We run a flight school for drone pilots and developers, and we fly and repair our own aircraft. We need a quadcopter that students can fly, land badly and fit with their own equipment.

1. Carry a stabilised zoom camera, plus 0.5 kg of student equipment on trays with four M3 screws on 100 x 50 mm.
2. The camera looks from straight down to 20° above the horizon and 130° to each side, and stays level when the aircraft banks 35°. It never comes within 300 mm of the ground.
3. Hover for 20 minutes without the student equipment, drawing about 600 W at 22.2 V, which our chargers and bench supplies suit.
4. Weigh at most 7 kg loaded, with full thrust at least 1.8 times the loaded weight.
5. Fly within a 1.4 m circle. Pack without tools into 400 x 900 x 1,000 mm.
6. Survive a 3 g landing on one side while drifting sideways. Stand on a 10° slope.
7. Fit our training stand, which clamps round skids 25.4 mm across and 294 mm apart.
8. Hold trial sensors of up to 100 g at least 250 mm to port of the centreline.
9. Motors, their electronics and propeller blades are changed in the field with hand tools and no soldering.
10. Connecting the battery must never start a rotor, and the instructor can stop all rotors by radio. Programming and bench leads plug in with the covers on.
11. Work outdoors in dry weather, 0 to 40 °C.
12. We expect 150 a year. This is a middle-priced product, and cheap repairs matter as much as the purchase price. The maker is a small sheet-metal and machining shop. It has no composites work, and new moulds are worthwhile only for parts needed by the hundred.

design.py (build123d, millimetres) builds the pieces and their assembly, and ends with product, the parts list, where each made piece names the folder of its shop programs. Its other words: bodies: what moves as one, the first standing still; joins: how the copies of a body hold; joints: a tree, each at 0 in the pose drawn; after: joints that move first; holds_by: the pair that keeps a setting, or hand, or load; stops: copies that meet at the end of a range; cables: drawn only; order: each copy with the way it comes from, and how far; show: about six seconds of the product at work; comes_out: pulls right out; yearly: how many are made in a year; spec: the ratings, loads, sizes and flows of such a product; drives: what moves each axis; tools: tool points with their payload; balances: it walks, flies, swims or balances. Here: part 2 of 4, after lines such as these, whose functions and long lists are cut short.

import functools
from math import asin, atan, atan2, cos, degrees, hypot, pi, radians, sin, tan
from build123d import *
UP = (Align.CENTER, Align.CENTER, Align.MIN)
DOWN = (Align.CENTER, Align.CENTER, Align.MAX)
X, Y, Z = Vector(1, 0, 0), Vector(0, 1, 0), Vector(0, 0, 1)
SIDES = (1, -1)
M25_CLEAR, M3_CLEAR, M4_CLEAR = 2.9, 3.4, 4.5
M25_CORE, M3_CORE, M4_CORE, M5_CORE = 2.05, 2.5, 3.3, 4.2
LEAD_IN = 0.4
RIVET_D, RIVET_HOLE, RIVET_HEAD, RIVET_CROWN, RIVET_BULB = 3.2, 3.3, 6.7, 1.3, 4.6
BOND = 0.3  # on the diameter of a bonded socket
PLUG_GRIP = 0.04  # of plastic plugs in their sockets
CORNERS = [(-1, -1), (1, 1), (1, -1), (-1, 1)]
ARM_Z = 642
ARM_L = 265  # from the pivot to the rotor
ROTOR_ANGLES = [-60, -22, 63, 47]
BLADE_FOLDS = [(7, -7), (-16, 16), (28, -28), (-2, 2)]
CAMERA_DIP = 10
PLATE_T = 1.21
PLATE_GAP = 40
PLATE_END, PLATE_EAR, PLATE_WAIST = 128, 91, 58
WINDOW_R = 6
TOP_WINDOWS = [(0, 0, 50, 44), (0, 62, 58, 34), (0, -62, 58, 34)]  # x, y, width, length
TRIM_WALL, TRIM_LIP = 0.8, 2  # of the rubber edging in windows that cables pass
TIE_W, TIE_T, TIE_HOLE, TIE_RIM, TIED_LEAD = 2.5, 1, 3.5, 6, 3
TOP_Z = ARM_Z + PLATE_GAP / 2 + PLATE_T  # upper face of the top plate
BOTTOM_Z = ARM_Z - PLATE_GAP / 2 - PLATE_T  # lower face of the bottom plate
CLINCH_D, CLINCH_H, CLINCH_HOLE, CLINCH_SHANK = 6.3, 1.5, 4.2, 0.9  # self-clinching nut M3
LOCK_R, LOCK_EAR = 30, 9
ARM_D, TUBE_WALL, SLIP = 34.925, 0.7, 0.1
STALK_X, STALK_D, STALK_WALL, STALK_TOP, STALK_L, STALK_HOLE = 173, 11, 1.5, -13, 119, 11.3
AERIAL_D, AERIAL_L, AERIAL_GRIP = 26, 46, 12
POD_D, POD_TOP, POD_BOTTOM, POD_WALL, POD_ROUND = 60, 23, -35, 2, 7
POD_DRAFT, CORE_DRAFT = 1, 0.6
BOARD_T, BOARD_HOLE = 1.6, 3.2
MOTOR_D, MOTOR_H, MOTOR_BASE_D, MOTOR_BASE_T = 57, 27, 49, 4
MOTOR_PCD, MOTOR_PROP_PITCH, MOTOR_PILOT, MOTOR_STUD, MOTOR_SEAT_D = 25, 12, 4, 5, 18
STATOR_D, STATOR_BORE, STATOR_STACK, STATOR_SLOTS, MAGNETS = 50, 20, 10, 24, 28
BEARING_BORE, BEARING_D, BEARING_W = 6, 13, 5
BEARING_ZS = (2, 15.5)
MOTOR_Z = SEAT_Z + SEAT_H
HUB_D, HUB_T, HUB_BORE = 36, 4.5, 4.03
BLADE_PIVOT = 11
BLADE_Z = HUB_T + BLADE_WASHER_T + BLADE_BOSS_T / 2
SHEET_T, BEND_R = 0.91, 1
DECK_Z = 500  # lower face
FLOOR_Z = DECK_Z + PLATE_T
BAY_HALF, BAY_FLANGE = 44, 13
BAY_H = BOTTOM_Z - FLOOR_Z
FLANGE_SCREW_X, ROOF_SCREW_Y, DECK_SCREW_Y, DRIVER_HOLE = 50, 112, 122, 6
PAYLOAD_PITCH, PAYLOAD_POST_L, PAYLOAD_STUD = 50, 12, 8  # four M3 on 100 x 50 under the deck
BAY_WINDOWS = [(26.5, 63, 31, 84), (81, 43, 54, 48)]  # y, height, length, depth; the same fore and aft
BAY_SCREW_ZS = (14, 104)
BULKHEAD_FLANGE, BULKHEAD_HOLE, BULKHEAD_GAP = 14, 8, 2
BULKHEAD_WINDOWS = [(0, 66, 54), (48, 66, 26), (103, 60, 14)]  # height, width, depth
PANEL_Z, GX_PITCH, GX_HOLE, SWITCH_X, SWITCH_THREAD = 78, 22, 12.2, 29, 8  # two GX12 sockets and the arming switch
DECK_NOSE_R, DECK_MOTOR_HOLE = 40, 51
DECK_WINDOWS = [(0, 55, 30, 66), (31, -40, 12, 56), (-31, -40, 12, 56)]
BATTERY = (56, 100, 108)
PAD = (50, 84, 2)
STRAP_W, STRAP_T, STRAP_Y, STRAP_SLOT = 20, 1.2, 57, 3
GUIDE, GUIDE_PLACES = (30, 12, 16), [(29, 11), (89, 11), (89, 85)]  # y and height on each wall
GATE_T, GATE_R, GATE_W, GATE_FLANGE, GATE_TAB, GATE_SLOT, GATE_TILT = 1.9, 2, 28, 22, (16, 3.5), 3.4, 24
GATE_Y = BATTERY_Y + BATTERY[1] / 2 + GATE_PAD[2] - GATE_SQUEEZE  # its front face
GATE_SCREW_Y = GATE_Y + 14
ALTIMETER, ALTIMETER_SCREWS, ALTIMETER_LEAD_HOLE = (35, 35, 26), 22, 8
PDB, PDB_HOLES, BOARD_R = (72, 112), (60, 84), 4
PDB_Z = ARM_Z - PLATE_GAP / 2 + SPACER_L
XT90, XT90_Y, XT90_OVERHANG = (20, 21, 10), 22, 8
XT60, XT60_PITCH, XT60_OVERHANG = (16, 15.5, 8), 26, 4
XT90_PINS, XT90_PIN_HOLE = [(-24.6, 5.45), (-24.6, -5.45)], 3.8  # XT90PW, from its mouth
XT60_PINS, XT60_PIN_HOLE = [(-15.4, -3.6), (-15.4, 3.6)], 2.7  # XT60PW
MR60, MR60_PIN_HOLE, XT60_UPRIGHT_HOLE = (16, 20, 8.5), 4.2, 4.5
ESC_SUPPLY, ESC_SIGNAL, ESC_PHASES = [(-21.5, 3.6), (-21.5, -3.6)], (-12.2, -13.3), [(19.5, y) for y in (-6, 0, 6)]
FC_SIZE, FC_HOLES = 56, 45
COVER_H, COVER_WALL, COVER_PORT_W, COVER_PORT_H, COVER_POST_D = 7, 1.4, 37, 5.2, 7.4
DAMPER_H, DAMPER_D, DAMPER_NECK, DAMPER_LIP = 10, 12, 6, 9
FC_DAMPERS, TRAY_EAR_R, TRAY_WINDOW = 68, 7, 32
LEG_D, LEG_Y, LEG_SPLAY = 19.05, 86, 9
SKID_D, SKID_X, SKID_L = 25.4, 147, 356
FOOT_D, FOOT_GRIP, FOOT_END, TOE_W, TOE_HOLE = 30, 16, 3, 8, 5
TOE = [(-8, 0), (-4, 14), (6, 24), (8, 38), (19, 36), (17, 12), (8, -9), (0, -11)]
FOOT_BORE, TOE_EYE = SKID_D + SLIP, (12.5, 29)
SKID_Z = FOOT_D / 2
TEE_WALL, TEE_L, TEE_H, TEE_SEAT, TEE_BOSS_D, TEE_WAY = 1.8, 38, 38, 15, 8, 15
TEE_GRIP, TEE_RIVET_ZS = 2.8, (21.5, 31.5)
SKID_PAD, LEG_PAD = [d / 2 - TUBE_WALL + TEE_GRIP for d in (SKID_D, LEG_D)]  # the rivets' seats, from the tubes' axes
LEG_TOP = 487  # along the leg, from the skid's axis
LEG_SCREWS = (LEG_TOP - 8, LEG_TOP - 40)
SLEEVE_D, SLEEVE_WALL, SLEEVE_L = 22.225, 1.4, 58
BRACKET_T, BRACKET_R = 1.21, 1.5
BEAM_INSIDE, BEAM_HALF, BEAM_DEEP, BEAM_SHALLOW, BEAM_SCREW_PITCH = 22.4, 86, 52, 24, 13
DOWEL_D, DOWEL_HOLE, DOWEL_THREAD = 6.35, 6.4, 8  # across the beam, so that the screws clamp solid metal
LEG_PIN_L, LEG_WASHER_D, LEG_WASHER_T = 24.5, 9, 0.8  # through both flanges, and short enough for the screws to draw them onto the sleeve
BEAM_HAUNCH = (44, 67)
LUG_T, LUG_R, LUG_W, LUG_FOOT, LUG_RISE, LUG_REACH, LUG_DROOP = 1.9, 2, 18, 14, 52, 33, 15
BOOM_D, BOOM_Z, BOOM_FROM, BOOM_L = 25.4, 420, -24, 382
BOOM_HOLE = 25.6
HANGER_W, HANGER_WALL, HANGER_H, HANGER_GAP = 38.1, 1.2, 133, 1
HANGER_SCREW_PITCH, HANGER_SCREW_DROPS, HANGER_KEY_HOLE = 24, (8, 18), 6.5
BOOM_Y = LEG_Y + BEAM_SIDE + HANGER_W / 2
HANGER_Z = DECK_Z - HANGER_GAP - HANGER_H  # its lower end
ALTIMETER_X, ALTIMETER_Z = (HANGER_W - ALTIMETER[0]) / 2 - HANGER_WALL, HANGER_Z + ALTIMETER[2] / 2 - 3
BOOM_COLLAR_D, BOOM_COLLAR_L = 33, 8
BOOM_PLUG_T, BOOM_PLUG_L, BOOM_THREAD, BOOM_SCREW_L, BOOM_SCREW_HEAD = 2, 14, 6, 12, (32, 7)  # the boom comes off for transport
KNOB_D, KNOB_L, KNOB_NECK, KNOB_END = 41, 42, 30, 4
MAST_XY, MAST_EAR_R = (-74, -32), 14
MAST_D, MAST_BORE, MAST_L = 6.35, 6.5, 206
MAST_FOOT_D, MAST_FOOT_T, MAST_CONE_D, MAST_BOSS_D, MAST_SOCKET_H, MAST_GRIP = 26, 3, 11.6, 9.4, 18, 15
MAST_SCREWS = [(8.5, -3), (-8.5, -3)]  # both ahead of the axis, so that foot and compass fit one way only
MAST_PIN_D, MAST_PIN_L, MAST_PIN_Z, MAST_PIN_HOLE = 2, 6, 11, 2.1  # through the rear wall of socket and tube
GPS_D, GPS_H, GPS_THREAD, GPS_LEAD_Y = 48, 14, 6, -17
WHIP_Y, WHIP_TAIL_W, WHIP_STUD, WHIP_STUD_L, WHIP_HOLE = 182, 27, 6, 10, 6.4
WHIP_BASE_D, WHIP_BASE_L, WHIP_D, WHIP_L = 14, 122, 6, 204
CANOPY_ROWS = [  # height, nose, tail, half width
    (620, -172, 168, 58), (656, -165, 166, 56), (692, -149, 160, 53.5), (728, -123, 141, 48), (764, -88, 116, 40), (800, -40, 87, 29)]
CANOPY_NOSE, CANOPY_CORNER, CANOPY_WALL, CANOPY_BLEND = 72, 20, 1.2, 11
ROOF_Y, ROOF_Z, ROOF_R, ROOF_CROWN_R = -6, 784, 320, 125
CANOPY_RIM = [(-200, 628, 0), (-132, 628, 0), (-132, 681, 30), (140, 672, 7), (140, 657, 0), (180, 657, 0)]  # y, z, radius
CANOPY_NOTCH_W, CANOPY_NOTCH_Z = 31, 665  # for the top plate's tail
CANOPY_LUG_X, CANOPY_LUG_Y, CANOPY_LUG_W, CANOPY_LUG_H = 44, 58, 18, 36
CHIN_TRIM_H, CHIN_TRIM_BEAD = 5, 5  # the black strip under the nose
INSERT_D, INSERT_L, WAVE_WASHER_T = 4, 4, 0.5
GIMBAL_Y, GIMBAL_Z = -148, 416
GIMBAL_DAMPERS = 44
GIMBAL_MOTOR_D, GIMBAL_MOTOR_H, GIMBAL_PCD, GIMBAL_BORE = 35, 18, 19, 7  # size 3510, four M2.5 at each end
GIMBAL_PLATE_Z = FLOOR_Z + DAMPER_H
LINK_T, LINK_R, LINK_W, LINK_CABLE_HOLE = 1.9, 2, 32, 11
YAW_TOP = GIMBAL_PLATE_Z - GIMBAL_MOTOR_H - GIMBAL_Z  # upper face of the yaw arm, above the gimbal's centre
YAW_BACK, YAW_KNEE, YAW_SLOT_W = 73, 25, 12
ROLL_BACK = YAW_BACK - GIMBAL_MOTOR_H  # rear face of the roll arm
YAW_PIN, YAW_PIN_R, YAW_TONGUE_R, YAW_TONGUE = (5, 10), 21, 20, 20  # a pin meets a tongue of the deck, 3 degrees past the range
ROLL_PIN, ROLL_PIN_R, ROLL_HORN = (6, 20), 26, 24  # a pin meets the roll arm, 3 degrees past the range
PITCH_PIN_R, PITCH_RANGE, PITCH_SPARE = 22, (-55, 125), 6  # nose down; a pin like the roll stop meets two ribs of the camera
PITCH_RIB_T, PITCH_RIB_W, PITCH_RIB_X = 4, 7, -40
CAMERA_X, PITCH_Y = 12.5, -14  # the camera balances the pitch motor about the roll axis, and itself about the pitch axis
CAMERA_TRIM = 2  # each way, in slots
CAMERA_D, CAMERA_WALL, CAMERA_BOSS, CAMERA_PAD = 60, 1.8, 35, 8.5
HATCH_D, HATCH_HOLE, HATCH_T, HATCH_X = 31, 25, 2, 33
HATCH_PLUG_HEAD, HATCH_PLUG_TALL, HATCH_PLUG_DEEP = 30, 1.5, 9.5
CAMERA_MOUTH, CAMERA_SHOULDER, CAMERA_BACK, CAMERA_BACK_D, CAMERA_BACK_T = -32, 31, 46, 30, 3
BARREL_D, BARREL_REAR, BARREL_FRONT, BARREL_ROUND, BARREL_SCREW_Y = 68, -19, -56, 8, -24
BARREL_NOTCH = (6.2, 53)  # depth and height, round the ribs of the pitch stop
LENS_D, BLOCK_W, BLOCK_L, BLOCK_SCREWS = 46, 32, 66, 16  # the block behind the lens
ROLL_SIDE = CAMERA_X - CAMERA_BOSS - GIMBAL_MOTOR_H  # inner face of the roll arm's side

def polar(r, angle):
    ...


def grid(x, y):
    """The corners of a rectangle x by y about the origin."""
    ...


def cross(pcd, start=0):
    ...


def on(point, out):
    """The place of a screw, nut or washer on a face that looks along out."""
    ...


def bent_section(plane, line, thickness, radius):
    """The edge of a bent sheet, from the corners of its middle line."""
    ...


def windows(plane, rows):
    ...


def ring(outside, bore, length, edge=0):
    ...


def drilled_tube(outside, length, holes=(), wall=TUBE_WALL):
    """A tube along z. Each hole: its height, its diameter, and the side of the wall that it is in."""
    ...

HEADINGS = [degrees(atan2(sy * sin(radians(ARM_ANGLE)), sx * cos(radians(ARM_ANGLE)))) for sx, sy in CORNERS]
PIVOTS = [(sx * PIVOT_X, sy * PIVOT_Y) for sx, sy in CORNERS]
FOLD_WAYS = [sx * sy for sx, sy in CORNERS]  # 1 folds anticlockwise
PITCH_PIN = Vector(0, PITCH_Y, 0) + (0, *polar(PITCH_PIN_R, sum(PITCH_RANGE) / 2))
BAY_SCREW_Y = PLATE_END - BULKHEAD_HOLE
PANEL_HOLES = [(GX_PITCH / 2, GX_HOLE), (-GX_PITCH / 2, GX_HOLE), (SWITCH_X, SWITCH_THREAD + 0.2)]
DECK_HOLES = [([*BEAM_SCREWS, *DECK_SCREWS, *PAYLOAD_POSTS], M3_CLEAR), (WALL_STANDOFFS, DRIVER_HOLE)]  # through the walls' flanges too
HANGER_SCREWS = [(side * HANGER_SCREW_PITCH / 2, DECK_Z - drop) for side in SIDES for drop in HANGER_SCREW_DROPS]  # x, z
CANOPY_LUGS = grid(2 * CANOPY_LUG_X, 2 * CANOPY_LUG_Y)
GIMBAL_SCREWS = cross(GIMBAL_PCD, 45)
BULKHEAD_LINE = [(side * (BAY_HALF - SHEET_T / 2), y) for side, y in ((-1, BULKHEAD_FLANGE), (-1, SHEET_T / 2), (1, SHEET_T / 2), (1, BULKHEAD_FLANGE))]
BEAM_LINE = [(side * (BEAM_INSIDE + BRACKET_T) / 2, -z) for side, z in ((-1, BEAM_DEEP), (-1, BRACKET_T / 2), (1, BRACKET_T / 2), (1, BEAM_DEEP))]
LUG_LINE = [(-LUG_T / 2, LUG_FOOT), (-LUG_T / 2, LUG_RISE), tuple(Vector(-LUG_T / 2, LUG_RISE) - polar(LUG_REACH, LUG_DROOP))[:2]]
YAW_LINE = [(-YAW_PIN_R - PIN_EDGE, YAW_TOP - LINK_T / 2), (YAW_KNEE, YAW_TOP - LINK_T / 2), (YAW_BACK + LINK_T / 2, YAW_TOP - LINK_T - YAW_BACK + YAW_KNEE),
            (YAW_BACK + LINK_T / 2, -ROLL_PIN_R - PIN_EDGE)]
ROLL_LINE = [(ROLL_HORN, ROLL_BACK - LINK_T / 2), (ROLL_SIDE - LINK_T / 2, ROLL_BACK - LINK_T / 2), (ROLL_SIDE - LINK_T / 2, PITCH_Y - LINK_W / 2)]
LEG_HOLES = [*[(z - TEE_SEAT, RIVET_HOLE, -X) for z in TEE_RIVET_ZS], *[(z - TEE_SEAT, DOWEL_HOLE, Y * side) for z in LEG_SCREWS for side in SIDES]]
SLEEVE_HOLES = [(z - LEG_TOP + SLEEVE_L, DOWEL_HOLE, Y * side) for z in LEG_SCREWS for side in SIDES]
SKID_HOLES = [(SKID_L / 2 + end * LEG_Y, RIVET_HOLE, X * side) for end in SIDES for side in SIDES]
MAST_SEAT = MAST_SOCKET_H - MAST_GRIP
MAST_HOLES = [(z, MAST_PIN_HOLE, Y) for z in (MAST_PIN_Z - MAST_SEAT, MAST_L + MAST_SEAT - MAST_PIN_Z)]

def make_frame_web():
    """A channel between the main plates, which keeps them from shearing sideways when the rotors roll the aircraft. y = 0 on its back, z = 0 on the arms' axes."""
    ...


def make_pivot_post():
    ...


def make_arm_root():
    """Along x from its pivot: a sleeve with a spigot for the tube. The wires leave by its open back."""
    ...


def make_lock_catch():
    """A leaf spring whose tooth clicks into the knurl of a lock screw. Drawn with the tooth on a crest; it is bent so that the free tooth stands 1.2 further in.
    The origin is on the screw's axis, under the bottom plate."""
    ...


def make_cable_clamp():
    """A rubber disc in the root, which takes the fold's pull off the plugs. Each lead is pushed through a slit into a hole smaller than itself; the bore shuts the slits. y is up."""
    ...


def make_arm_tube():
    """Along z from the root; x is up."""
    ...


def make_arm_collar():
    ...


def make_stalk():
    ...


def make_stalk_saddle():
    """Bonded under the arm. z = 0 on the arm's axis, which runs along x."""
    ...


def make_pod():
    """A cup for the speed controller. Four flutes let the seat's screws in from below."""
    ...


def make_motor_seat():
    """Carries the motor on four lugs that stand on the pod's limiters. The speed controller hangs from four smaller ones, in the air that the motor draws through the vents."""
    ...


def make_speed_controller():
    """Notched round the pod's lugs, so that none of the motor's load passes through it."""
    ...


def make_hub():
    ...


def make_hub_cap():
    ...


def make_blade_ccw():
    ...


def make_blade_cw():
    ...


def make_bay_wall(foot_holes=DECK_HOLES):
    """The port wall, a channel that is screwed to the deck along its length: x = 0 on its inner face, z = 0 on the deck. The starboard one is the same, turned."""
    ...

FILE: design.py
def make_bulkhead():
    """The front panel: y = 0 on its outer face, z = 0 on the deck. A second one braces the bay and stops the battery."""
    with BuildPart() as panel:
        extrude(bent_section(Plane.XY.offset(BULKHEAD_GAP), BULKHEAD_LINE, SHEET_T, BEND_R), BAY_H - 2 * BULKHEAD_GAP)
        extrude(windows(Plane.XZ, [(0, *row) for row in BULKHEAD_WINDOWS]), -SHEET_T, mode=Mode.SUBTRACT)
        for across, d in PANEL_HOLES:
            with Locations(on((across, 0, PANEL_Z), (0, 1, 0))):
                Hole(d / 2)
        with Locations([on((0, BULKHEAD_HOLE, z), (1, 0, 0)) for z in BAY_SCREW_ZS]):
            Hole(M3_CLEAR / 2)
    return panel.part


def yaw_opening():
    """Round the yaw motor, with a tongue at the back for the stop pin."""
    with BuildSketch() as opening:
        Circle(DECK_MOTOR_HOLE / 2)
        Polygon((0, 0), *[polar(DECK_MOTOR_HOLE, 90 - side * YAW_TONGUE) for side in SIDES], align=None, mode=Mode.SUBTRACT)
        Circle(YAW_TONGUE_R)
    return opening.sketch


def make_deck():
    with BuildPart() as deck:
        with BuildSketch() as outline:
            Rectangle(2 * (BAY_HALF + BAY_FLANGE), 2 * PLATE_END)
            with Locations((0, GIMBAL_Y)):
                Circle(DECK_NOSE_R)
            fillet([v for v in outline.vertices() if v.Y > -PLATE_END - 1], 3)
            with Locations((0, GIMBAL_Y)):
                add(yaw_opening(), mode=Mode.SUBTRACT)
                with Locations(grid(GIMBAL_DAMPERS, GIMBAL_DAMPERS)):
                    Circle(DAMPER_NECK / 2, mode=Mode.SUBTRACT)
            for places, d in DECK_HOLES:
                with Locations(places):
                    Circle(d / 2, mode=Mode.SUBTRACT)
            with Locations((0, GATE_Y + GATE_T - GATE_SLOT / 2)):
                RectangleRounded(GATE_TAB[0] + 1.2, GATE_SLOT, 0.4, mode=Mode.SUBTRACT)
            with Locations((0, STRAP_Y)), GridLocations(BATTERY[0] + STRAP_T, 0, 2, 1):
                SlotCenterToCenter(STRAP_W, STRAP_SLOT, rotation=90, mode=Mode.SUBTRACT)
        extrude(amount=PLATE_T)
        extrude(windows(Plane.XY, DECK_WINDOWS), PLATE_T, mode=Mode.SUBTRACT)
    return deck.part


# Landing gear

def on_leg(along):
    """x and z of the point so far up a port leg."""
    return SKID_X - along * sin(radians(LEG_SPLAY)), SKID_Z + along * cos(radians(LEG_SPLAY))


def leg_pins():
    return [(way * x, z) for x, z in map(on_leg, LEG_SCREWS) for way in SIDES]


def make_leg_beam(pin_hole=DOWEL_HOLE):
    """A channel under the deck that holds a leg at each end; the rear one carries the boom too. z = 0 on its back."""
    inner, outer = BEAM_HAUNCH
    with BuildPart() as beam:
        extrude(bent_section(Plane.YZ, BEAM_LINE, BRACKET_T, BRACKET_R), BEAM_HALF, both=True)
        with BuildSketch(Plane.XZ) as side:
            half = [(inner, -BEAM_SHALLOW), (outer, -BEAM_DEEP), (BEAM_HALF, -BEAM_DEEP), (BEAM_HALF, 1)]
            Polygon(*half, *[(-x, z) for x, z in reversed(half)], align=None)
            fillet([v for v in side.vertices() if v.Y < 0], WINDOW_R)
            for places, d in ((leg_pins(), pin_hole), (HANGER_SCREWS, M3_CLEAR)):
                with Locations([(x, z - DECK_Z) for x, z in places]):
                    Circle(d / 2, mode=Mode.SUBTRACT)
        extrude(amount=BEAM_INSIDE, both=True, mode=Mode.INTERSECT)
        with GridLocations(2 * FLANGE_SCREW_X, BEAM_SCREW_PITCH, 2, 2):
            Hole(M3_CLEAR / 2)
    return beam.part


def tapped_dowel(length):
    with BuildPart() as dowel:
        Cylinder(DOWEL_D / 2, length, align=UP)
        chamfer(dowel.edges().filter_by(GeomType.CIRCLE), LEAD_IN / 2)
        Hole(M3_CORE / 2)
        with Locations(on((0, 0, 0), -Z), (0, 0, length)):
            Cylinder(1.5, DOWEL_THREAD, align=DOWN, mode=Mode.SUBTRACT)  # M3
    return dowel.part


def make_cross_dowel():
    return tapped_dowel(BEAM_INSIDE)


def make_leg_pin():
    return tapped_dowel(LEG_PIN_L)


def make_leg():
    return drilled_tube(LEG_D, LEG_TOP - TEE_SEAT, LEG_HOLES)


def make_leg_sleeve():
    return drilled_tube(SLEEVE_D, SLEEVE_L, SLEEVE_HOLES, SLEEVE_WALL)


def make_skid():
    return drilled_tube(SKID_D, SKID_L, SKID_HOLES)


def make_tee():
    """The skid runs along y, the leg stands along z. The skid is riveted from both sides, the leg from the inner one, -x."""
    skid, leg = (SKID_D + BOND) / 2, (LEG_D + BOND) / 2
    low, high = TEE_RIVET_ZS
    with BuildPart() as tee:
        Cylinder(skid + TEE_WALL, TEE_L, rotation=(90, 0, 0))
        Cylinder(leg + TEE_WALL, TEE_H, align=UP)
        with BuildSketch(Plane.YZ):
            Circle(TEE_BOSS_D / 2 + 0.25)
        extrude(amount=SKID_PAD, both=True, taper=POD_DRAFT)
        with BuildSketch(Plane.YZ):
            with Locations((0, (low + high) / 2)):
                SlotCenterToCenter(high - low, TEE_BOSS_D + 0.5, rotation=90)
        extrude(amount=-LEG_PAD, taper=POD_DRAFT)
        Cylinder(skid, TEE_L, rotation=(90, 0, 0), mode=Mode.SUBTRACT)
        Cylinder(TEE_WAY / 2, TEE_H, align=UP, mode=Mode.SUBTRACT)
        with Locations((0, 0, TEE_SEAT)):
            Cylinder(leg, TEE_H, align=UP, mode=Mode.SUBTRACT)
        with Locations([on((0, 0, z), -X) for z in (0, low, high)], on((0, 0, 0), X)):
            Cylinder(RIVET_HOLE / 2, SKID_D, align=UP, mode=Mode.SUBTRACT)
    return tee.part


def make_foot():
    """A cap with an upturned toe. y = 0 at the end of the skid."""
    with BuildPart() as toe:
        with BuildSketch(Plane.YZ) as side:
            Polygon(*reversed(TOE), align=None)
            fillet(side.vertices(), 4)
        extrude(amount=TOE_W / 2, both=True)
        fillet([e for f in toe.faces().filter_by(Axis.X) for e in f.edges()], 2)
    with BuildPart() as foot:
        with Locations(on((0, FOOT_END, 0), (0, -1, 0))):
            Cylinder(FOOT_D / 2, FOOT_GRIP + FOOT_END, align=UP)
        fillet(foot.edges().group_by(Axis.Y)[-1], 2)
        add(toe.part)
        with Locations(on((0, 0, 0), (0, -1, 0))):
            Cylinder(FOOT_BORE / 2, FOOT_GRIP, align=UP, mode=Mode.SUBTRACT)
        with Locations(on((0, *TOE_EYE), (1, 0, 0))):
            Hole(TOE_HOLE / 2)
    return foot.part


def make_skid_lug():
    """A tongue that guides the aircraft into its training rig. It is no tie-down: a rig clamps the skid tubes beside all four tees. x = 0 on the tee."""
    with BuildPart() as lug:
        extrude(bent_section(Plane.XZ, LUG_LINE, LUG_T, LUG_R), LUG_W / 2, both=True)
        fillet([e for e in lug.edges().filter_by(GeomType.LINE) if abs(e.length - LUG_T) < 0.01 and (e.center().Z < LUG_FOOT + 1 or e.center().X < -LUG_REACH / 2)], WINDOW_R)
        with Locations([on((0, 0, z), X) for z in TEE_RIVET_ZS]):
            Cylinder(RIVET_HOLE / 2, 4 * LUG_T, mode=Mode.SUBTRACT)
    return lug.part


# Side boom

HANGER_HOLES = [  # from the tube's axis and lower end: place, diameter, side
    *[((x, 0, z - HANGER_Z), d, Y * side) for x, z in HANGER_SCREWS for d, side in ((M3_CLEAR, -1), (HANGER_KEY_HOLE, 1))],
    *[((0, way * ALTIMETER_SCREWS / 2, ALTIMETER_Z - HANGER_Z), d, X) for way, d in ((1, M3_CLEAR), (0, ALTIMETER_LEAD_HOLE), (-1, M3_CLEAR))]]


def make_boom_hanger():
    """A square tube on the back of the rear leg beam. The boom crosses it, and the altimeter looks out of its lower end."""
    with BuildPart() as hanger:
        with BuildSketch():
            Rectangle(HANGER_W, HANGER_W)
            Rectangle(HANGER_W - 2 * HANGER_WALL, HANGER_W - 2 * HANGER_WALL, mode=Mode.SUBTRACT)
        extrude(amount=HANGER_H)
        with Locations(on((0, 0, BOOM_Z - HANGER_Z), X)):
            Hole(BOOM_HOLE / 2)
        for place, d, side in HANGER_HOLES:
            with Locations(on(place, side)):
                Cylinder(d / 2, HANGER_W, align=UP, mode=Mode.SUBTRACT)
    return hanger.part


def make_boom():
    return drilled_tube(BOOM_D, BOOM_L)


def make_boom_collar():
    return ring(BOOM_COLLAR_D, BOOM_D + BOND, BOOM_COLLAR_L, LEAD_IN)


def make_boom_cap():
    with BuildPart() as cap:
        with BuildSketch(Plane.XZ) as side:
            r = (BOOM_D + BOND) / 2
            Polygon((0, 0), (KNOB_D / 2 - 2, 0), (KNOB_D / 2, 3), (KNOB_D / 2, KNOB_L / 2), (KNOB_NECK / 2, KNOB_L), (r, KNOB_L), (r, KNOB_END), (0, KNOB_END), align=None)
            fillet([v for v in side.vertices() if v.X > KNOB_D / 2 - 1], 4)
        revolve(axis=Axis.Z)
    return cap.part


# Mast

def make_mast():
    return drilled_tube(MAST_D, MAST_L, MAST_HOLES)


def make_mast_socket():
    """One at each end of the mast. Its pin and its two screws turn the compass to the nose."""
    with BuildPart() as socket:
        Cylinder(MAST_FOOT_D / 2, MAST_FOOT_T, align=UP)
        with Locations((0, 0, MAST_FOOT_T)):
            Cone(MAST_CONE_D / 2, MAST_BOSS_D / 2, MAST_SOCKET_H - MAST_FOOT_T, align=UP)
        with Locations((0, 0, MAST_SOCKET_H)):
            Hole(MAST_BORE / 2, MAST_GRIP)
        with Locations(MAST_SCREWS):
            Hole(M3_CLEAR / 2)
        with Locations(on((0, 0, MAST_PIN_Z), Y)):
            Cylinder(MAST_PIN_D / 2, MAST_CONE_D, align=UP, mode=Mode.SUBTRACT)
    return socket.part


# Canopy

@functools.cache
def canopy_body(inset=0.0):
    sections = []
    for k, (z, nose, tail, half) in enumerate(CANOPY_ROWS):
        below, above = CANOPY_ROWS[max(k - 1, 0)], CANOPY_ROWS[min(k + 1, len(CANOPY_ROWS) - 1)]
        front, back, side = [inset * hypot(1, (above[i] - below[i]) / (above[0] - below[0])) for i in (1, 2, 3)]
        w, start, end, r = half - side, nose + CANOPY_NOSE, tail - back, CANOPY_CORNER - inset
        with BuildSketch(Plane.XY.offset(z)) as plan:
            with BuildLine():
                FilletPolyline((w, start), (w, end), (-w, end), (-w, start), radius=r)
                Bezier((-w, start), (-w, start - 0.62 * CANOPY_NOSE), (-0.62 * w, nose + front), (0, nose + front))
                Bezier((0, nose + front), (0.62 * w, nose + front), (w, start - 0.62 * CANOPY_NOSE), (w, start))
            make_face()
        sections.append(plan.sketch.face())
    reach = 70
    with BuildPart() as sky:
        with BuildSketch(Plane.XZ.offset(-ROOF_Y)):
            with Locations((0, ROOF_Z)):
                Rectangle(2 * reach, 2 * reach)
            with Locations((0, ROOF_Z - ROOF_CROWN_R)):
                Circle(ROOF_CROWN_R - inset, mode=Mode.SUBTRACT)
        hinge = Axis((0, ROOF_Y, ROOF_Z - ROOF_R), (1, 0, 0))
        revolve(axis=hinge, revolution_arc=70)
    with BuildPart() as body:
        loft(sections)
        add(sky.part.rotate(hinge, -35), mode=Mode.SUBTRACT)
        fillet(body.faces().sort_by(Axis.Z)[-1].edges(), CANOPY_BLEND - inset)
    return body.part


def canopy_trim():
    """All that is cut away below the rim, seen from the side."""
    with BuildSketch(Plane.YZ) as trim:
        low = CANOPY_ROWS[0][0] - 20
        Polygon((CANOPY_RIM[0][0], low), (CANOPY_RIM[-1][0], low), *[(y, z) for y, z, _ in reversed(CANOPY_RIM)], align=None)
        for y, z, radius in CANOPY_RIM:
            if radius:
                fillet(trim.vertices().sort_by_distance((y, z))[0], radius)
    return trim.sketch


@functools.cache
def make_canopy():
    with BuildPart() as canopy:
        add(canopy_body())
        add(canopy_body(CANOPY_WALL), mode=Mode.SUBTRACT)
        extrude(canopy_trim(), PLATE_EAR, both=True, mode=Mode.SUBTRACT)
        with Locations((0, WHIP_Y, CANOPY_NOTCH_Z)):
            Box(CANOPY_NOTCH_W, 2 * (WHIP_Y - PLATE_END), PLATE_GAP, align=DOWN, mode=Mode.SUBTRACT)
    return canopy.part


def make_canopy_lug():
    """Bonded inside the canopy. Its origin is the screw's place on the top plate."""
    with BuildPart() as lug:
        with BuildSketch(Plane.XZ):
            Polygon((-5, 0), (20, 0), (20, CANOPY_LUG_H), (4, CANOPY_LUG_H), (4, 18), (-5, 9), align=None)
        extrude(amount=CANOPY_LUG_W / 2, both=True)
        add(Pos(-CANOPY_LUG_X, -CANOPY_LUG_Y, -TOP_Z) * canopy_body(CANOPY_WALL), mode=Mode.INTERSECT)
        Cylinder(INSERT_D / 2, INSERT_L + 3, align=UP, mode=Mode.SUBTRACT)
    return lug.part


# Boards and their mounts

def board(size, holes):
    with BuildPart() as part:
        with BuildSketch():
            RectangleRounded(*size, BOARD_R)
            with Locations(grid(*holes)):
                Circle(BOARD_HOLE / 2, mode=Mode.SUBTRACT)
        extrude(amount=BOARD_T)
    return part.part


def make_power_board():
    with BuildPart() as part:
        add(board(PDB, PDB_HOLES))
        for sockets, pins, d in (([INLET], XT90_PINS, XT90_PIN_HOLE), (OUTLETS, XT60_PINS, XT60_PIN_HOLE)):
            with Locations([Pos(0, 0, -PDB_Z) * socket for socket in sockets]), Locations(pins):
                Hole(d / 2)
    return part.part


def make_flight_controller():
    return board((FC_SIZE, FC_SIZE), (FC_HOLES, FC_HOLES))


def damped_plate(pitch, middle):
    """A square with an arm to each of four dampers."""
    with BuildSketch() as plate:
        Rectangle(middle, middle)
        for angle in (45, 135):
            SlotCenterToCenter(hypot(pitch, pitch), 2 * TRAY_EAR_R, rotation=angle)
        fillet([v for v in plate.vertices() if abs(max(abs(v.X), abs(v.Y)) - middle / 2) < 0.01], 4)
        with Locations(grid(pitch, pitch)):
            Circle(DAMPER_NECK / 2, mode=Mode.SUBTRACT)
    return plate.sketch


def make_controller_tray():
    with BuildPart() as tray:
        extrude(damped_plate(FC_DAMPERS, FC_HOLES + 3), PLATE_T)
        extrude(windows(Plane.XY, [(0, 0, TRAY_WINDOW, TRAY_WINDOW)]), PLATE_T, mode=Mode.SUBTRACT)
        with Locations(grid(FC_HOLES, FC_HOLES)):
            Hole(M3_CLEAR / 2)
    return tray.part


def make_controller_cover():
    room = COVER_H - COVER_WALL
    with BuildPart() as cover:
        with BuildSketch():
            RectangleRounded(FC_SIZE, FC_SIZE, BOARD_R)
        extrude(amount=COVER_H)
        chamfer(cover.edges().group_by(Axis.Z)[-1], 0.5)
        with BuildSketch():
            Rectangle(FC_SIZE - 2 * COVER_WALL, FC_SIZE - 2 * COVER_WALL)
            with Locations(grid(FC_SIZE, FC_SIZE)):
                post = FC_SIZE - FC_HOLES + COVER_POST_D
                RectangleRounded(post, post, COVER_POST_D / 2, mode=Mode.SUBTRACT)
        extrude(amount=room, mode=Mode.SUBTRACT)
        for turn in (0, 90):
            Box(COVER_PORT_W, 2 * FC_SIZE, COVER_PORT_H, rotation=(0, 0, turn), align=UP, mode=Mode.SUBTRACT)
        with Locations(grid(FC_HOLES, FC_HOLES)):
            Hole(M3_CLEAR / 2)
    return cover.part


# Gimbal

def motor_face(plane, trim=0):
    """The holes at either end of a gimbal motor; with trim, slots along the plane's x."""
    with BuildSketch(plane) as holes:
        Circle(LINK_CABLE_HOLE / 2)
        with Locations(GIMBAL_SCREWS):
            SlotCenterToCenter(2 * trim, M25_CLEAR) if trim else Circle(M25_CLEAR / 2)
    return holes.sketch


def make_gimbal_plate():
    with BuildPart() as plate:
        extrude(damped_plate(GIMBAL_DAMPERS, LINK_W), PLATE_T)
        extrude(motor_face(Plane.XY), PLATE_T, mode=Mode.SUBTRACT)
    return plate.part


def round_ends(link, ends):
    """The short edges at the two ends of a link."""
    return [e for e in link.edges().filter_by(GeomType.LINE) if abs(e.length - LINK_T) < 0.01 and min((e.center() - Vector(p)).length for p in ends) < LINK_W / 2 + 0.1]


def make_yaw_arm():
    """About the gimbal's centre: from under the yaw motor down to the back of the roll motor."""
    with BuildPart() as arm:
        extrude(bent_section(Plane.YZ, YAW_LINE, LINK_T, LINK_R), LINK_W / 2, both=True)
        fillet(round_ends(arm, [(0, *YAW_LINE[0]), (0, *YAW_LINE[-1])]), LINK_W / 2 - 2)
        extrude(motor_face(Plane.XY.offset(YAW_TOP)), -LINK_T, mode=Mode.SUBTRACT)
        extrude(motor_face(Plane.XZ.offset(-YAW_BACK)), -LINK_T, mode=Mode.SUBTRACT)
        for place, d in ((on((0, -YAW_PIN_R, YAW_TOP), Z), M25_CLEAR), (on((0, YAW_BACK, -ROLL_PIN_R), -Y), M3_CLEAR)):
            with Locations(place):
                Cylinder(d / 2, LINK_T, align=DOWN, mode=Mode.SUBTRACT)
        slope = (Vector(0, *YAW_LINE[1]) + Vector(0, *YAW_LINE[2])) / 2
        with BuildSketch(Plane(slope, x_dir=(1, 0, 0), z_dir=(0, 1, 1))):
            SlotOverall(44, YAW_SLOT_W, rotation=90)
        extrude(amount=LINK_T, both=True, mode=Mode.SUBTRACT)
    return arm.part


def make_roll_arm():
    """About the gimbal's centre: from the roll motor round to the pitch motor, on the starboard side."""
    with BuildPart() as arm:
        extrude(bent_section(Plane.XY, ROLL_LINE, LINK_T, LINK_R), LINK_W / 2, both=True)
        fillet(round_ends(arm, ROLL_LINE[:1]), 4)
        fillet(round_ends(arm, ROLL_LINE[-1:]), LINK_W / 2 - 2)
        extrude(motor_face(Plane.XZ.offset(-ROLL_BACK)), LINK_T, mode=Mode.SUBTRACT)
        extrude(motor_face(Plane((ROLL_SIDE, PITCH_Y, 0), x_dir=Y, z_dir=X)), -LINK_T, mode=Mode.SUBTRACT)
        with Locations(on(PITCH_PIN + X * ROLL_SIDE, X)):
            Cylinder(M3_CLEAR / 2, LINK_T, align=DOWN, mode=Mode.SUBTRACT)
    return arm.part


def make_camera_body():
    """Along y, with the pitch axis along x. The screws to the motor are driven through a hatch in the far side."""
    r, inner, across = CAMERA_D / 2, CAMERA_D / 2 - CAMERA_WALL, Plane((0, PITCH_Y, 0), x_dir=Y, z_dir=X)
    stop = (PITCH_RANGE[1] - PITCH_RANGE[0]) / 2 + PITCH_SPARE + degrees(asin((ROLL_PIN[0] + PITCH_RIB_T) / 2 / PITCH_PIN_R))
    with BuildPart() as room:
        with BuildSketch():
            Polygon((0, CAMERA_MOUTH), (inner, CAMERA_MOUTH), (inner, CAMERA_SHOULDER - 1), (CAMERA_BACK_D / 2, CAMERA_BACK - CAMERA_BACK_T), (0, CAMERA_BACK - CAMERA_BACK_T), align=None)
        revolve(axis=Axis.Y)
        with Locations((CAMERA_PAD - CAMERA_BOSS, 0, 0)):
            Box(CAMERA_D, 2 * CAMERA_D, CAMERA_D, align=(Align.MAX, Align.CENTER, Align.CENTER), mode=Mode.SUBTRACT)
        with Locations(across):
            Cylinder(HATCH_D / 2 - CAMERA_WALL, HATCH_X - HATCH_T, align=UP)
            Cylinder(HATCH_HOLE / 2, HATCH_X, align=UP)
        with Locations([(0, 0, way * r) for way in SIDES]):
            Box(7, 2 * CAMERA_D, 11, mode=Mode.SUBTRACT)  # ribs for the barrel's screws
    with BuildPart() as body:
        with BuildSketch() as side:
            Polygon((0, CAMERA_MOUTH), (r, CAMERA_MOUTH), (r, CAMERA_SHOULDER), (CAMERA_BACK_D / 2 + 1, CAMERA_BACK), (0, CAMERA_BACK), align=None)
            fillet(side.vertices().sort_by_distance((r, CAMERA_SHOULDER))[0], 6)
        revolve(axis=Axis.Y)
        for reach in (-CAMERA_BOSS, HATCH_X):
            with BuildSketch(across):
                Circle(HATCH_D / 2)
            extrude(amount=reach)
        with BuildSketch(across):
            with PolarLocations(PITCH_PIN_R + 1, 2, -stop, 2 * stop, endpoint=True):
                Rectangle(PITCH_RIB_W, PITCH_RIB_T)
        extrude(amount=PITCH_RIB_X)
        add(room.part, mode=Mode.SUBTRACT)
        extrude(motor_face(across, CAMERA_TRIM), -CAMERA_BOSS, mode=Mode.SUBTRACT)
        with Locations([on((way * BLOCK_SCREWS / 2, CAMERA_BACK, 0), (0, 1, 0)) for way in SIDES]):
            Cylinder(M25_CLEAR / 2, CAMERA_BACK_T, align=DOWN, mode=Mode.SUBTRACT)
        with Locations((0, BARREL_SCREW_Y, 0)):
            Hole(0.95)
    return body.part


def make_camera_barrel():
    r, inner, pilot = BARREL_D / 2, CAMERA_D / 2 - CAMERA_WALL, CAMERA_D / 2 + 0.2
    with BuildPart() as barrel:
        with BuildSketch() as side:
            Polygon((LENS_D / 2 + 0.4, BARREL_FRONT), (r, BARREL_FRONT), (r, BARREL_REAR - 2), (r - 2, BARREL_REAR), (pilot, BARREL_REAR), (pilot, CAMERA_MOUTH),
                    (inner, CAMERA_MOUTH), (inner + 3, CAMERA_MOUTH - 5), (inner + 3, BARREL_FRONT + 9), (LENS_D / 2 + 0.4, BARREL_FRONT + 2), align=None)
            fillet(side.vertices().sort_by_distance((r, BARREL_FRONT))[0], BARREL_ROUND)
        revolve(axis=Axis.Y)
        with Locations([on((0, BARREL_SCREW_Y, way * r), (0, 0, way)) for way in SIDES]):
            CounterBoreHole(1.25, 2.4, 2, depth=6)
        with Locations(on((0, PITCH_Y, 0), X)):
            Hole(HATCH_D / 2 + LEAD_IN)  # clears the body's two bosses
        with Locations((0, BARREL_REAR, 0)):
            Box(BARREL_D, 2 * BARREL_NOTCH[0], BARREL_NOTCH[1], align=(Align.MAX, Align.CENTER, Align.CENTER), mode=Mode.SUBTRACT)
    return barrel.part


# Bought parts

def make_screw(d, length, head="button"):
    """ISO 7380 (button), ISO 4762 (cap), ISO 4026 (set), or a pan head tapping screw."""
    across, high = {"button": (1.9 * d, 0.55 * d), "cap": (1.5 * d + 1, d), "pan": (1.9 * d, 0.8 * d), "set": (d, 0)}[head]
    with BuildPart() as screw:
        if high:
            Cylinder(across / 2, high, align=UP)
            fillet(screw.edges().group_by(Axis.Z)[-1], 0.1 * d if head == "cap" else 0.45 * d)
        Cylinder(d / 2, length, align=DOWN)
        chamfer(screw.edges().group_by(Axis.Z)[0], 0.12 * d)
        with BuildSketch(Plane.XY.offset(high)):
            RegularPolygon(d * (0.42 if head == "cap" else 0.25 if head == "set" else 0.32), 6, major_radius=False)
        extrude(amount=-0.4 * d, mode=Mode.SUBTRACT)
    return screw.part


def make_nut(d, flats, high, collar=0):
    with BuildPart() as nut:
        with BuildSketch():
            RegularPolygon(flats / 2, 6, major_radius=False)
        extrude(amount=high)
        if collar:
            Cylinder(flats / 2 - 0.15, high + collar, align=UP)
        Hole(d / 2)
    return nut.part


def make_clinch_nut():
    """z = 0 on the sheet."""
    with BuildPart() as nut:
        Cylinder(CLINCH_D / 2, CLINCH_H, align=UP)
        Cylinder(CLINCH_HOLE / 2, CLINCH_SHANK, align=DOWN)
        Hole(1.5)
    return nut.part


def make_rivet(grip):
    """A blind rivet as set, with the end of its mandrel. z = 0 under the head."""
    r, tail = RIVET_D / 2, -grip - RIVET_D
    with BuildPart() as rivet:
        with BuildSketch(Plane.XZ):
            Polygon((0, 0.3 * RIVET_CROWN), (0, tail - 0.4 * RIVET_D), (0.9 * r, tail - 0.4 * RIVET_D), (1.08 * r, tail), (RIVET_BULB / 2, -grip - 0.4 * RIVET_D), (r, -grip), (r, 0),
                    (RIVET_HEAD / 2, 0), (RIVET_HEAD / 2, 0.45), (RIVET_HEAD / 3, 0.8 * RIVET_CROWN), (1, RIVET_CROWN), (1, 0.3 * RIVET_CROWN), align=None)
        revolve(axis=Axis.Z)
    return rivet.part


def make_edging(window, sheet):
    """A rubber U-strip round a window. The sheet lies on z = 0."""
    width, length = window[2:]
    outline = lambda grown: RectangleRounded(width + 2 * grown, length + 2 * grown, WINDOW_R + grown)
    with BuildPart() as edging:
        with BuildSketch(Plane.XY.offset(-TRIM_WALL), Plane.XY.offset(sheet)):
            outline(TRIM_LIP)
        extrude(amount=TRIM_WALL)
        with BuildSketch():
            outline(0)
        extrude(amount=sheet)
        with BuildSketch():
            outline(-TRIM_WALL)
        extrude(amount=2 * sheet + TRIM_WALL, both=True, mode=Mode.SUBTRACT)
    return edging.part


def make_chin_trim():
    """A rubber strip with a bead, pushed onto the rim of the canopy's nose."""
    (_, rim, _), end = CANOPY_RIM[0], CANOPY_RIM[1][0]
    with BuildPart() as trim:
        add(canopy_body(-TRIM_WALL))
        with Locations((0, end, rim - CHIN_TRIM_BEAD)):
            Box(2 * PLATE_EAR, PLATE_END, CHIN_TRIM_BEAD + CHIN_TRIM_H, align=(Align.CENTER, Align.MAX, Align.MIN), mode=Mode.INTERSECT)
        add(canopy_body(CANOPY_WALL + TRIM_WALL), mode=Mode.SUBTRACT)
        add(make_canopy(), mode=Mode.SUBTRACT)
    return trim.part


def make_cable_tie(width, height, corner):
    """Drawn shut round a bundle about the z axis, with its head on the +y side."""
    with BuildPart() as tie:
        with BuildSketch():
            RectangleRounded(width + 2 * TIE_T, height + 2 * TIE_T, corner + TIE_T)
        extrude(amount=TIE_W / 2, both=True)
        with Locations((0, height / 2, 0)):
            Box(5, 3.6, 4.7, align=(Align.CENTER, Align.MIN, Align.CENTER))
        with BuildSketch():
            RectangleRounded(width, height, corner)
        extrude(amount=TIE_W, both=True, mode=Mode.SUBTRACT)
    return tie.part


def make_tube_plug():
    """A threaded tube insert, whose ribs grip the boom's bore. z = 0 on the tube's end."""
    r = BOOM_D / 2 - TUBE_WALL
    with BuildPart() as plug:
        Cylinder(BOOM_D / 2, BOOM_PLUG_T, align=UP)
        chamfer(plug.edges().group_by(Axis.Z)[-1], 2 * LEAD_IN)
        Cylinder(r - 1.2, BOOM_PLUG_L, align=DOWN)
        with Locations([(0, 0, -2.8 * (k + 1)) for k in range(4)]):
            Cylinder(r + PLUG_GRIP / 2, 0.9, align=UP)
        Hole(BOOM_THREAD / 2)
    return plug.part

def make_boom_screw():
    across, high = BOOM_SCREW_HEAD
    with BuildPart() as screw:
        Cylinder(across / 2, high, align=UP)
        fillet(screw.edges().group_by(Axis.Z)[-1], 2)
        Cylinder(BOOM_THREAD / 2, BOOM_SCREW_L, align=DOWN)
    return screw.part


def make_payload_post():
    """A male-female standoff. z = 0 on its shoulder."""
    with BuildPart() as post:
        with BuildSketch():
            RegularPolygon(2.75, 6, major_radius=False)
        extrude(amount=-PAYLOAD_POST_L)
        Cylinder(1.5, PAYLOAD_STUD, align=UP)
        with Locations((0, 0, -PAYLOAD_POST_L)):
            Cylinder(1.5, PAYLOAD_STUD, align=UP, mode=Mode.SUBTRACT)
    return post.part


def make_pin(d, length):
    with BuildPart() as pin:
        Cylinder(d / 2, length, align=UP)
        chamfer(pin.edges().filter_by(GeomType.CIRCLE), d / 10)
    return pin.part


def make_insert():
    with BuildPart() as insert:
        Cylinder(INSERT_D / 2, INSERT_L, align=DOWN)
        Hole(1.5)
    return insert.part


def make_plastic_bush(d, length, flange, bore):
    """It goes into a hole as far as its flange, which stands on z = 0."""
    with BuildPart() as bush:
        Cylinder(flange[0] / 2, flange[1], align=UP)
        fillet(bush.edges().group_by(Axis.Z)[-1], flange[1] / 2)
        Cylinder(d / 2, length, align=DOWN)
        Hole(bore / 2)
    return bush.part


def make_thumb_screw(length):
    with BuildPart() as screw:
        with Locations((0, 0, 5)):
            Cylinder(6, 2.5, align=UP)
        chamfer(screw.edges().filter_by(GeomType.CIRCLE), 0.3)
        Cylinder(3, 5, align=UP)
        Cylinder(1.5, length, align=DOWN)
    return screw.part


def make_motor_base():
    with BuildPart() as base:
        with BuildSketch():
            Circle(MOTOR_BASE_D / 2)
            with PolarLocations(MOTOR_BASE_D / 2 - 1, 4):
                Circle(9, mode=Mode.SUBTRACT)
        extrude(amount=MOTOR_BASE_T)
        Cylinder(STATOR_BORE / 2, BEARING_ZS[1] + BEARING_W, align=UP)
        Hole(BEARING_D / 2 - 1)
        with Locations((0, 0, BEARING_ZS[0] + BEARING_W)):
            Cylinder(BEARING_D / 2, 2 * BEARING_W, align=DOWN, mode=Mode.SUBTRACT)
        with Locations((0, 0, BEARING_ZS[1])):
            Cylinder(BEARING_D / 2, BEARING_W, align=UP, mode=Mode.SUBTRACT)
        with Locations(cross(MOTOR_PCD, 45)):
            Hole(1.5)
    return base.part


def stator(outside, bore, stack, slots, middle):
    """Teeth with a coil on each."""
    with BuildPart() as part:
        with Locations((0, 0, middle)):
            Cylinder(outside / 2, stack)
            Cylinder(outside / 2 - 1.2, stack + 5)
            Cylinder(bore / 2, 2 * stack + 5, mode=Mode.SUBTRACT)
            with PolarLocations(outside * 0.42, slots):
                Box(outside * 0.24, 1, 2 * stack + 5, mode=Mode.SUBTRACT)
    return part.part


def make_motor_stator():
    return stator(STATOR_D, STATOR_BORE, STATOR_STACK, STATOR_SLOTS, MOTOR_H / 2)


def make_motor_magnets():
    with BuildPart() as magnets:
        with Locations((0, 0, MOTOR_H / 2)):
            Cylinder(MOTOR_D / 2 - 1.2, STATOR_STACK + 2)
            Cylinder(STATOR_D / 2 + 0.3, STATOR_STACK + 2, mode=Mode.SUBTRACT)
            with PolarLocations(STATOR_D / 2 + 0.3, MAGNETS):
                Box(3, 0.9, STATOR_STACK + 2, mode=Mode.SUBTRACT)
    return magnets.part


def make_motor_bell():
    r, low, top, foot = MOTOR_D / 2, MOTOR_BASE_T + 0.5, MOTOR_H - 1, BEARING_ZS[0]
    upper = BEARING_ZS[1] + BEARING_W
    with BuildPart() as bell:
        with BuildSketch(Plane.XZ):
            Polygon((0, foot - 1.2), (4, foot - 1.2), (4, foot - 0.05), (BEARING_BORE / 2 - 0.01, foot - 0.05), (BEARING_BORE / 2 - 0.01, upper + 0.05), (4, upper + 0.05), (4, upper + 1),
                    (MOTOR_SEAT_D / 2, upper + 1), (MOTOR_SEAT_D / 2, top - 2), (r - 4, top - 2), (r - 1.2, top - 4.5), (r - 1.2, low), (r, low), (r, top - 3), (r - 3, top),
                    (MOTOR_SEAT_D / 2, top), (MOTOR_SEAT_D / 2, MOTOR_H), (MOTOR_PILOT / 2, MOTOR_H), (MOTOR_PILOT / 2, MOTOR_H + MOTOR_STUD), (0, MOTOR_H + MOTOR_STUD), align=None)
        revolve(axis=Axis.Z)
        with BuildSketch(Plane.XY.offset(top)):
            with PolarLocations(18.5, 8, 22.5):
                RectangleRounded(11, 8, 2.5)
        extrude(amount=-3, mode=Mode.SUBTRACT)
        with Locations((0, 0, MOTOR_H)), GridLocations(0, MOTOR_PROP_PITCH, 1, 2):
            Cylinder(1.5, 5, align=DOWN, mode=Mode.SUBTRACT)
    return bell.part


def make_gimbal_motor_base():
    """With the angle sensor in its foot."""
    with BuildPart() as base:
        Cylinder(GIMBAL_MOTOR_D / 2, 4.5, align=UP)
        Cylinder(6.5, GIMBAL_MOTOR_H - 4.3, align=UP)
        Hole(GIMBAL_BORE / 2 + 1.03)
        with Locations(GIMBAL_SCREWS):
            Hole(1.25)
    return base.part


def make_gimbal_motor_stator():
    return stator(28, 13, 3.4, 12, 9.2)


def make_gimbal_motor_rotor():
    r, bore = GIMBAL_MOTOR_D / 2, GIMBAL_BORE / 2
    with BuildPart() as rotor:
        with BuildSketch(Plane.XZ):
            Polygon((bore, 0.5), (bore + 1, 0.5), (bore + 1, GIMBAL_MOTOR_H - 4.2), (14.3, GIMBAL_MOTOR_H - 4.2), (14.3, 5), (r, 5), (r, GIMBAL_MOTOR_H - 1.5),
                    (r - 1.5, GIMBAL_MOTOR_H), (bore, GIMBAL_MOTOR_H), align=None)
        revolve(axis=Axis.Z)
        with Locations(GIMBAL_SCREWS):
            Hole(1.25)
    return rotor.part


def make_camera_block():
    back = CAMERA_BACK - CAMERA_BACK_T
    with BuildPart() as block:
        with BuildSketch(Plane.XZ.offset(-back)):
            RectangleRounded(BLOCK_W - 8, BLOCK_W - 14, 3)
        extrude(amount=10)
        with BuildSketch(Plane.XZ.offset(10 - back)):
            RectangleRounded(BLOCK_W, BLOCK_W, 4)
        extrude(amount=BLOCK_L - 10)
        with BuildSketch():
            front, r = BARREL_FRONT + 1, LENS_D / 2
            Polygon((0, back - BLOCK_L), (0, front + 5), (r - 9, front + 5), (r - 3, front), (r, front), (r, back - BLOCK_L), align=None)
        revolve(axis=Axis.Y)
        with Locations([on((way * BLOCK_SCREWS / 2, back, 0), (0, 1, 0)) for way in SIDES]):
            Cylinder(1.25, 5, align=DOWN, mode=Mode.SUBTRACT)
    return block.part


def make_hatch_plug():
    r = HATCH_HOLE / 2 - 0.05
    with BuildPart() as plug:
        with BuildSketch(Plane.XZ):
            Polygon((0, 0), (r - 1.2, 0), (r - 1.2, -HATCH_PLUG_DEEP), (r - 0.5, -HATCH_PLUG_DEEP), (r + 0.5, -HATCH_T - 0.4), (r, -HATCH_T), (r, 0),
                    (HATCH_PLUG_HEAD / 2, 0), (HATCH_PLUG_HEAD / 2, HATCH_PLUG_TALL - 0.3), (r, HATCH_PLUG_TALL), (0, HATCH_PLUG_TALL), align=None)
        revolve(axis=Axis.Z)
        with PolarLocations(r, 6):
            Box(4, 2.3, HATCH_PLUG_DEEP, align=DOWN, mode=Mode.SUBTRACT)
    return plug.part


def make_lens():
    with BuildPart() as lens:
        with BuildSketch():
            r, seat = LENS_D / 2 - 9, BARREL_FRONT + 6
            with BuildLine():
                crown = RadiusArc((0, seat - 3.2), (r, seat), -2.4 * r)
                Polyline(crown @ 1, (0, seat), crown @ 0)
            make_face()
        revolve(axis=Axis.Y)
    return lens.part


def make_module(size, edge=2):
    """A cased unit that stands on z = 0."""
    with BuildPart() as module:
        Box(*size, align=UP)
        fillet(module.edges().filter_by(Axis.Z), edge)
        if size[2] > 4:
            chamfer(module.edges().group_by(Axis.Z)[-1], edge / 3)
    return module.part


def make_altimeter():
    with BuildPart() as case:
        Box(*ALTIMETER)
        fillet(case.edges().filter_by(Axis.Z), 2)
        with Locations([on((ALTIMETER[0] / 2, side * ALTIMETER_SCREWS / 2, 0), X) for side in SIDES]):
            Cylinder(1.5, 6, align=DOWN, mode=Mode.SUBTRACT)
    return case.part


def make_strap():
    """Round the battery and under the deck. z = 0 under the deck."""
    high = PLATE_T + PAD[2] + BATTERY[2]
    with BuildPart() as strap:
        with BuildSketch(Plane.XZ):
            with Locations((0, high / 2)):
                RectangleRounded(BATTERY[0] + 2 * STRAP_T, high + 2 * STRAP_T, STRAP_T)
                Rectangle(BATTERY[0], high, mode=Mode.SUBTRACT)
        extrude(amount=STRAP_W / 2, both=True)
    return strap.part


def make_damper():
    """z = 0 on the lower plate."""
    neck, lip = DAMPER_NECK / 2, DAMPER_LIP / 2
    with BuildPart() as damper:
        with BuildSketch(Plane.XZ):
            with BuildLine():
                low, high = -PLATE_T, DAMPER_H + PLATE_T
                belly = ThreePointArc((lip, 0), (DAMPER_D / 2, DAMPER_H / 2), (lip, DAMPER_H))
                Polyline(belly @ 1, (neck, DAMPER_H), (neck, high), (lip, high), (neck, high + 1.6), (1.7, high + 1.6),
                         (1.7, low - 1.6), (neck, low - 1.6), (lip, low), (neck, low), (neck, 0), belly @ 0)
            make_face()
        revolve(axis=Axis.Z)
    return damper.part


def make_aerial():
    with BuildPart() as aerial:
        with BuildSketch(Plane.XZ) as side:
            r, bore = AERIAL_D / 2, STALK_D / 2 + 0.05
            Polygon((bore, 0), (bore + 2.5, 0), (r, 7), (r, AERIAL_L), (0, AERIAL_L), (0, AERIAL_GRIP), (bore, AERIAL_GRIP), align=None)
            fillet([v for v in side.vertices() if v.X > r - 1], 6)
        revolve(axis=Axis.Z)
    return aerial.part


def make_gps():
    with BuildPart() as puck:
        Cylinder(GPS_D / 2, GPS_H, align=UP)
        fillet(puck.edges().group_by(Axis.Z)[-1], 4)
        chamfer(puck.edges().group_by(Axis.Z)[0], 2)
        with Locations(MAST_SCREWS):
            Cylinder(1.5, GPS_THREAD, align=UP, mode=Mode.SUBTRACT)
    return puck.part


def make_whip():
    with BuildPart() as whip:
        with BuildSketch(Plane.XZ):
            r, stud = WHIP_BASE_D / 2, WHIP_STUD / 2
            Polygon((0, -WHIP_STUD_L), (stud, -WHIP_STUD_L), (stud, 0), (r, 0), (r, WHIP_BASE_L - 8), (r - 1.5, WHIP_BASE_L), (WHIP_D / 2, WHIP_BASE_L + 3),
                    (WHIP_D / 2 - 0.5, WHIP_L), (0, WHIP_L), align=None)
        revolve(axis=Axis.Z)
    return whip.part


def make_gx_socket(ways):
    """GX12: z = 0 on the panel's back."""
    with BuildPart() as socket:
        Cylinder(6, 6.5, align=DOWN)
        Cylinder(7.5, 2, align=DOWN)
        Cylinder(6, 9.5, align=UP)
        with Locations((0, 0, 1)):
            Cylinder(4.8, 9, align=UP, mode=Mode.SUBTRACT)
        with PolarLocations(2.7, ways - 1):
            Cylinder(0.45, 17)
        Cylinder(0.45, 17)
    return socket.part


def make_switch():
    """z = 0 on the panel's face."""
    with BuildPart() as switch:
        with Locations((0, 0, -SHEET_T)):
            Cylinder(5.25, 13, align=DOWN)
        Cylinder(SWITCH_THREAD / 2, 8)
        Cylinder(2.7, 7, align=UP)
    return switch.part


def make_socket(size):
    """An XT socket that lies on a board, with its mouth at x = 0."""
    length, width, high = size
    with BuildPart() as socket:
        Box(*size, align=(Align.MAX, Align.CENTER, Align.MIN))
        with Locations((0, 0, high / 2)):
            Box(length / 2, width - 2, high - 2, align=(Align.MAX, Align.CENTER, Align.CENTER), mode=Mode.SUBTRACT)
    return socket.part


def make_plug(size):
    length, width, high = size
    with BuildPart() as plug:
        Box(*size, align=(Align.MIN, Align.CENTER, Align.MIN))
        chamfer(plug.edges().filter_by(Axis.X), 1.5)
        with Locations((0, 0, high / 2)):
            Box(length / 2, width - 2 + PLUG_GRIP, high - 2 + PLUG_GRIP, align=(Align.MAX, Align.CENTER, Align.CENTER))
    return plug.part


# Places of the links

FLIP = Rot(180, 0, 0)
HALF_TURNS = [Rot(0, 0, 0), Rot(0, 0, 180)]
ALONG_ARM = Plane(origin=(0, 0, 0), x_dir=Z, z_dir=X).location
ARMS = [Pos(*PIVOTS[k], ARM_Z) * Rot(0, 0, HEADINGS[k]) for k in range(4)]
LOCKS = [arm * Pos(LOCK_R, 0, -PLATE_GAP / 2) for arm in ARMS]
CATCHES = [lock * Pos(0, 0, -PLATE_T) * Rot(0, 0, 90 + 90 * turn) for lock, turn in zip(LOCKS, FOLD_WAYS)]
PODS = [arm * Pos(ARM_L, 0, 0) for arm in ARMS]
MOTORS = [pod * Pos(0, 0, MOTOR_Z) for pod in PODS]
ESCS = [pod * Pos(0, 0, POD_TOP - BOARD_T) for pod in PODS]
ESC_INLET, ESC_OUTLET = [Plane((x - size[2] / 2, 0, -size[0]), x_dir=-Z, z_dir=X).location for x, size in ((ESC_SUPPLY[0][0], XT60), (ESC_PHASES[0][0], MR60))]
BELLS = [Pos(motor.position) * Rot(0, 0, angle) for motor, angle in zip(MOTORS, ROTOR_ANGLES)]
HUBS = [bell * Pos(0, 0, MOTOR_H) for bell in BELLS]
BUSHES = [hub * turn * Pos(BLADE_PIVOT, 0, HUB_T) for hub in HUBS for turn in HALF_TURNS]
FOLDS = [fold for pair in BLADE_FOLDS for fold in pair]
BLADES = [bush * Pos(0, 0, BLADE_Z - HUB_T) * Rot(0, 0, fold) for bush, fold in zip(BUSHES, FOLDS)]
FRONT_ARMS = [k for k in range(4) if CORNERS[k][1] < 0]
SKIDS = [turn * Pos(SKID_X, 0, SKID_Z) for turn in HALF_TURNS]
LEANS = [skid * Rot(0, -LEG_SPLAY, 0) for skid in SKIDS]
LEGS = [lean * Pos(0, way * LEG_Y, 0) for lean in LEANS for way in SIDES]
FRONT_LEGS = [k for k, leg in enumerate(LEGS) if leg.position.Y < 0]
WALLS = [turn * Pos(BAY_HALF, 0, FLOOR_Z) for turn in HALF_TURNS]
BULKHEADS = [Pos(0, -PLATE_END, FLOOR_Z), Pos(0, BULKHEAD_HOLE, FLOOR_Z) * Rot(0, 0, 180)]
BAY_SCREWS = [(way * BAY_HALF, y, FLOOR_Z + z) for way in SIDES for y in (-BAY_SCREW_Y, 0) for z in BAY_SCREW_ZS]
PANEL = [on((x, -PLATE_END, FLOOR_Z + PANEL_Z), -Y) for x, _ in PANEL_HOLES]
LEG_PINS = [Pos((leg * Pos(0, 0, z)).position) for leg in LEGS for z in LEG_SCREWS]
HANGER_DOWELS = [Pos(x, LEG_Y, z) for x, z in HANGER_SCREWS]
BOOM_COLLARS = [on((way * HANGER_W / 2, BOOM_Y, BOOM_Z), X * way) for way in SIDES]
LEAD_WINDOW = Plane((BAY_HALF, -BAY_WINDOWS[1][0], FLOOR_Z + BAY_WINDOWS[1][1]), x_dir=Y, z_dir=X).location
GUIDES = [Plane((side * BAY_HALF, y, FLOOR_Z + z), x_dir=Y, z_dir=X * -side).location for side in SIDES for y, z in GUIDE_PLACES]
GATE_FIXING = on((0, GATE_SCREW_Y, BOTTOM_Z - GATE_T), -Z)
MAST_TOP = TOP_Z + MAST_L + 2 * MAST_SEAT
MAST_SOCKETS = [Pos(*MAST_XY, TOP_Z), Pos(*MAST_XY, MAST_TOP) * Rot(0, 180, 0)]
LUGS = [Pos(x, y, TOP_Z) * HALF_TURNS[x < 0] for x, y in CANOPY_LUGS]
PDB_TOP = PDB_Z + BOARD_T
INLET = Pos(PDB[0] / 2 + XT90_OVERHANG, XT90_Y, PDB_TOP)
OUTLETS = [Pos(sx * XT60_PITCH / 2, sy * (PDB[1] / 2 + XT60_OVERHANG), PDB_TOP) * Rot(0, 0, sy * 90) for sx, sy in CORNERS]
GIMBAL = Pos(0, GIMBAL_Y, GIMBAL_Z)
PITCH = GIMBAL * Pos(0, PITCH_Y, 0) * Rot(CAMERA_DIP, 0, 0)
CAMERA = PITCH * Pos(CAMERA_X, -PITCH_Y, 0)
GIMBAL_MOTORS = [Pos(0, GIMBAL_Y, GIMBAL_PLATE_Z) * FLIP, GIMBAL * Pos(0, YAW_BACK, 0) * Rot(90, 0, 0), GIMBAL * Pos(ROLL_SIDE, PITCH_Y, 0) * Rot(0, 90, 0)]
GIMBAL_ROTORS = [*GIMBAL_MOTORS[:2], PITCH * Pos(ROLL_SIDE, 0, 0) * Rot(0, 90, 0)]

if __name__ == "__main__":
    saddle, dowel, rivet, plate_tie = make_stalk_saddle(), make_cross_dowel(), functools.cache(make_rivet), make_cable_tie(TIE_RIM, PLATE_T + TIED_LEAD, 0.1)
    post, root, tube, collar, stalk, pod, seat = make_pivot_post(), make_arm_root(), make_arm_tube(), make_arm_collar(), make_stalk(), make_pod(), make_motor_seat()
    esc, hub, cap, blade_ccw, blade_cw = make_speed_controller(), make_hub(), make_hub_cap(), make_blade_ccw(), make_blade_cw()
    wall, bulkhead, beam, leg, sleeve, skid = make_bay_wall(), make_bulkhead(), make_leg_beam(), make_leg(), make_leg_sleeve(), make_skid()
    tee, foot, skid_lug, boom_collar, top_edging = make_tee(), make_foot(), make_skid_lug(), make_boom_collar(), make_edging(TOP_WINDOWS[1], PLATE_T)
    mast_socket, canopy_lug, clamp = make_mast_socket(), make_canopy_lug(), make_cable_clamp()
    frame_web, clinch_nut, lock_catch = make_frame_web(), make_clinch_nut(), make_lock_catch()
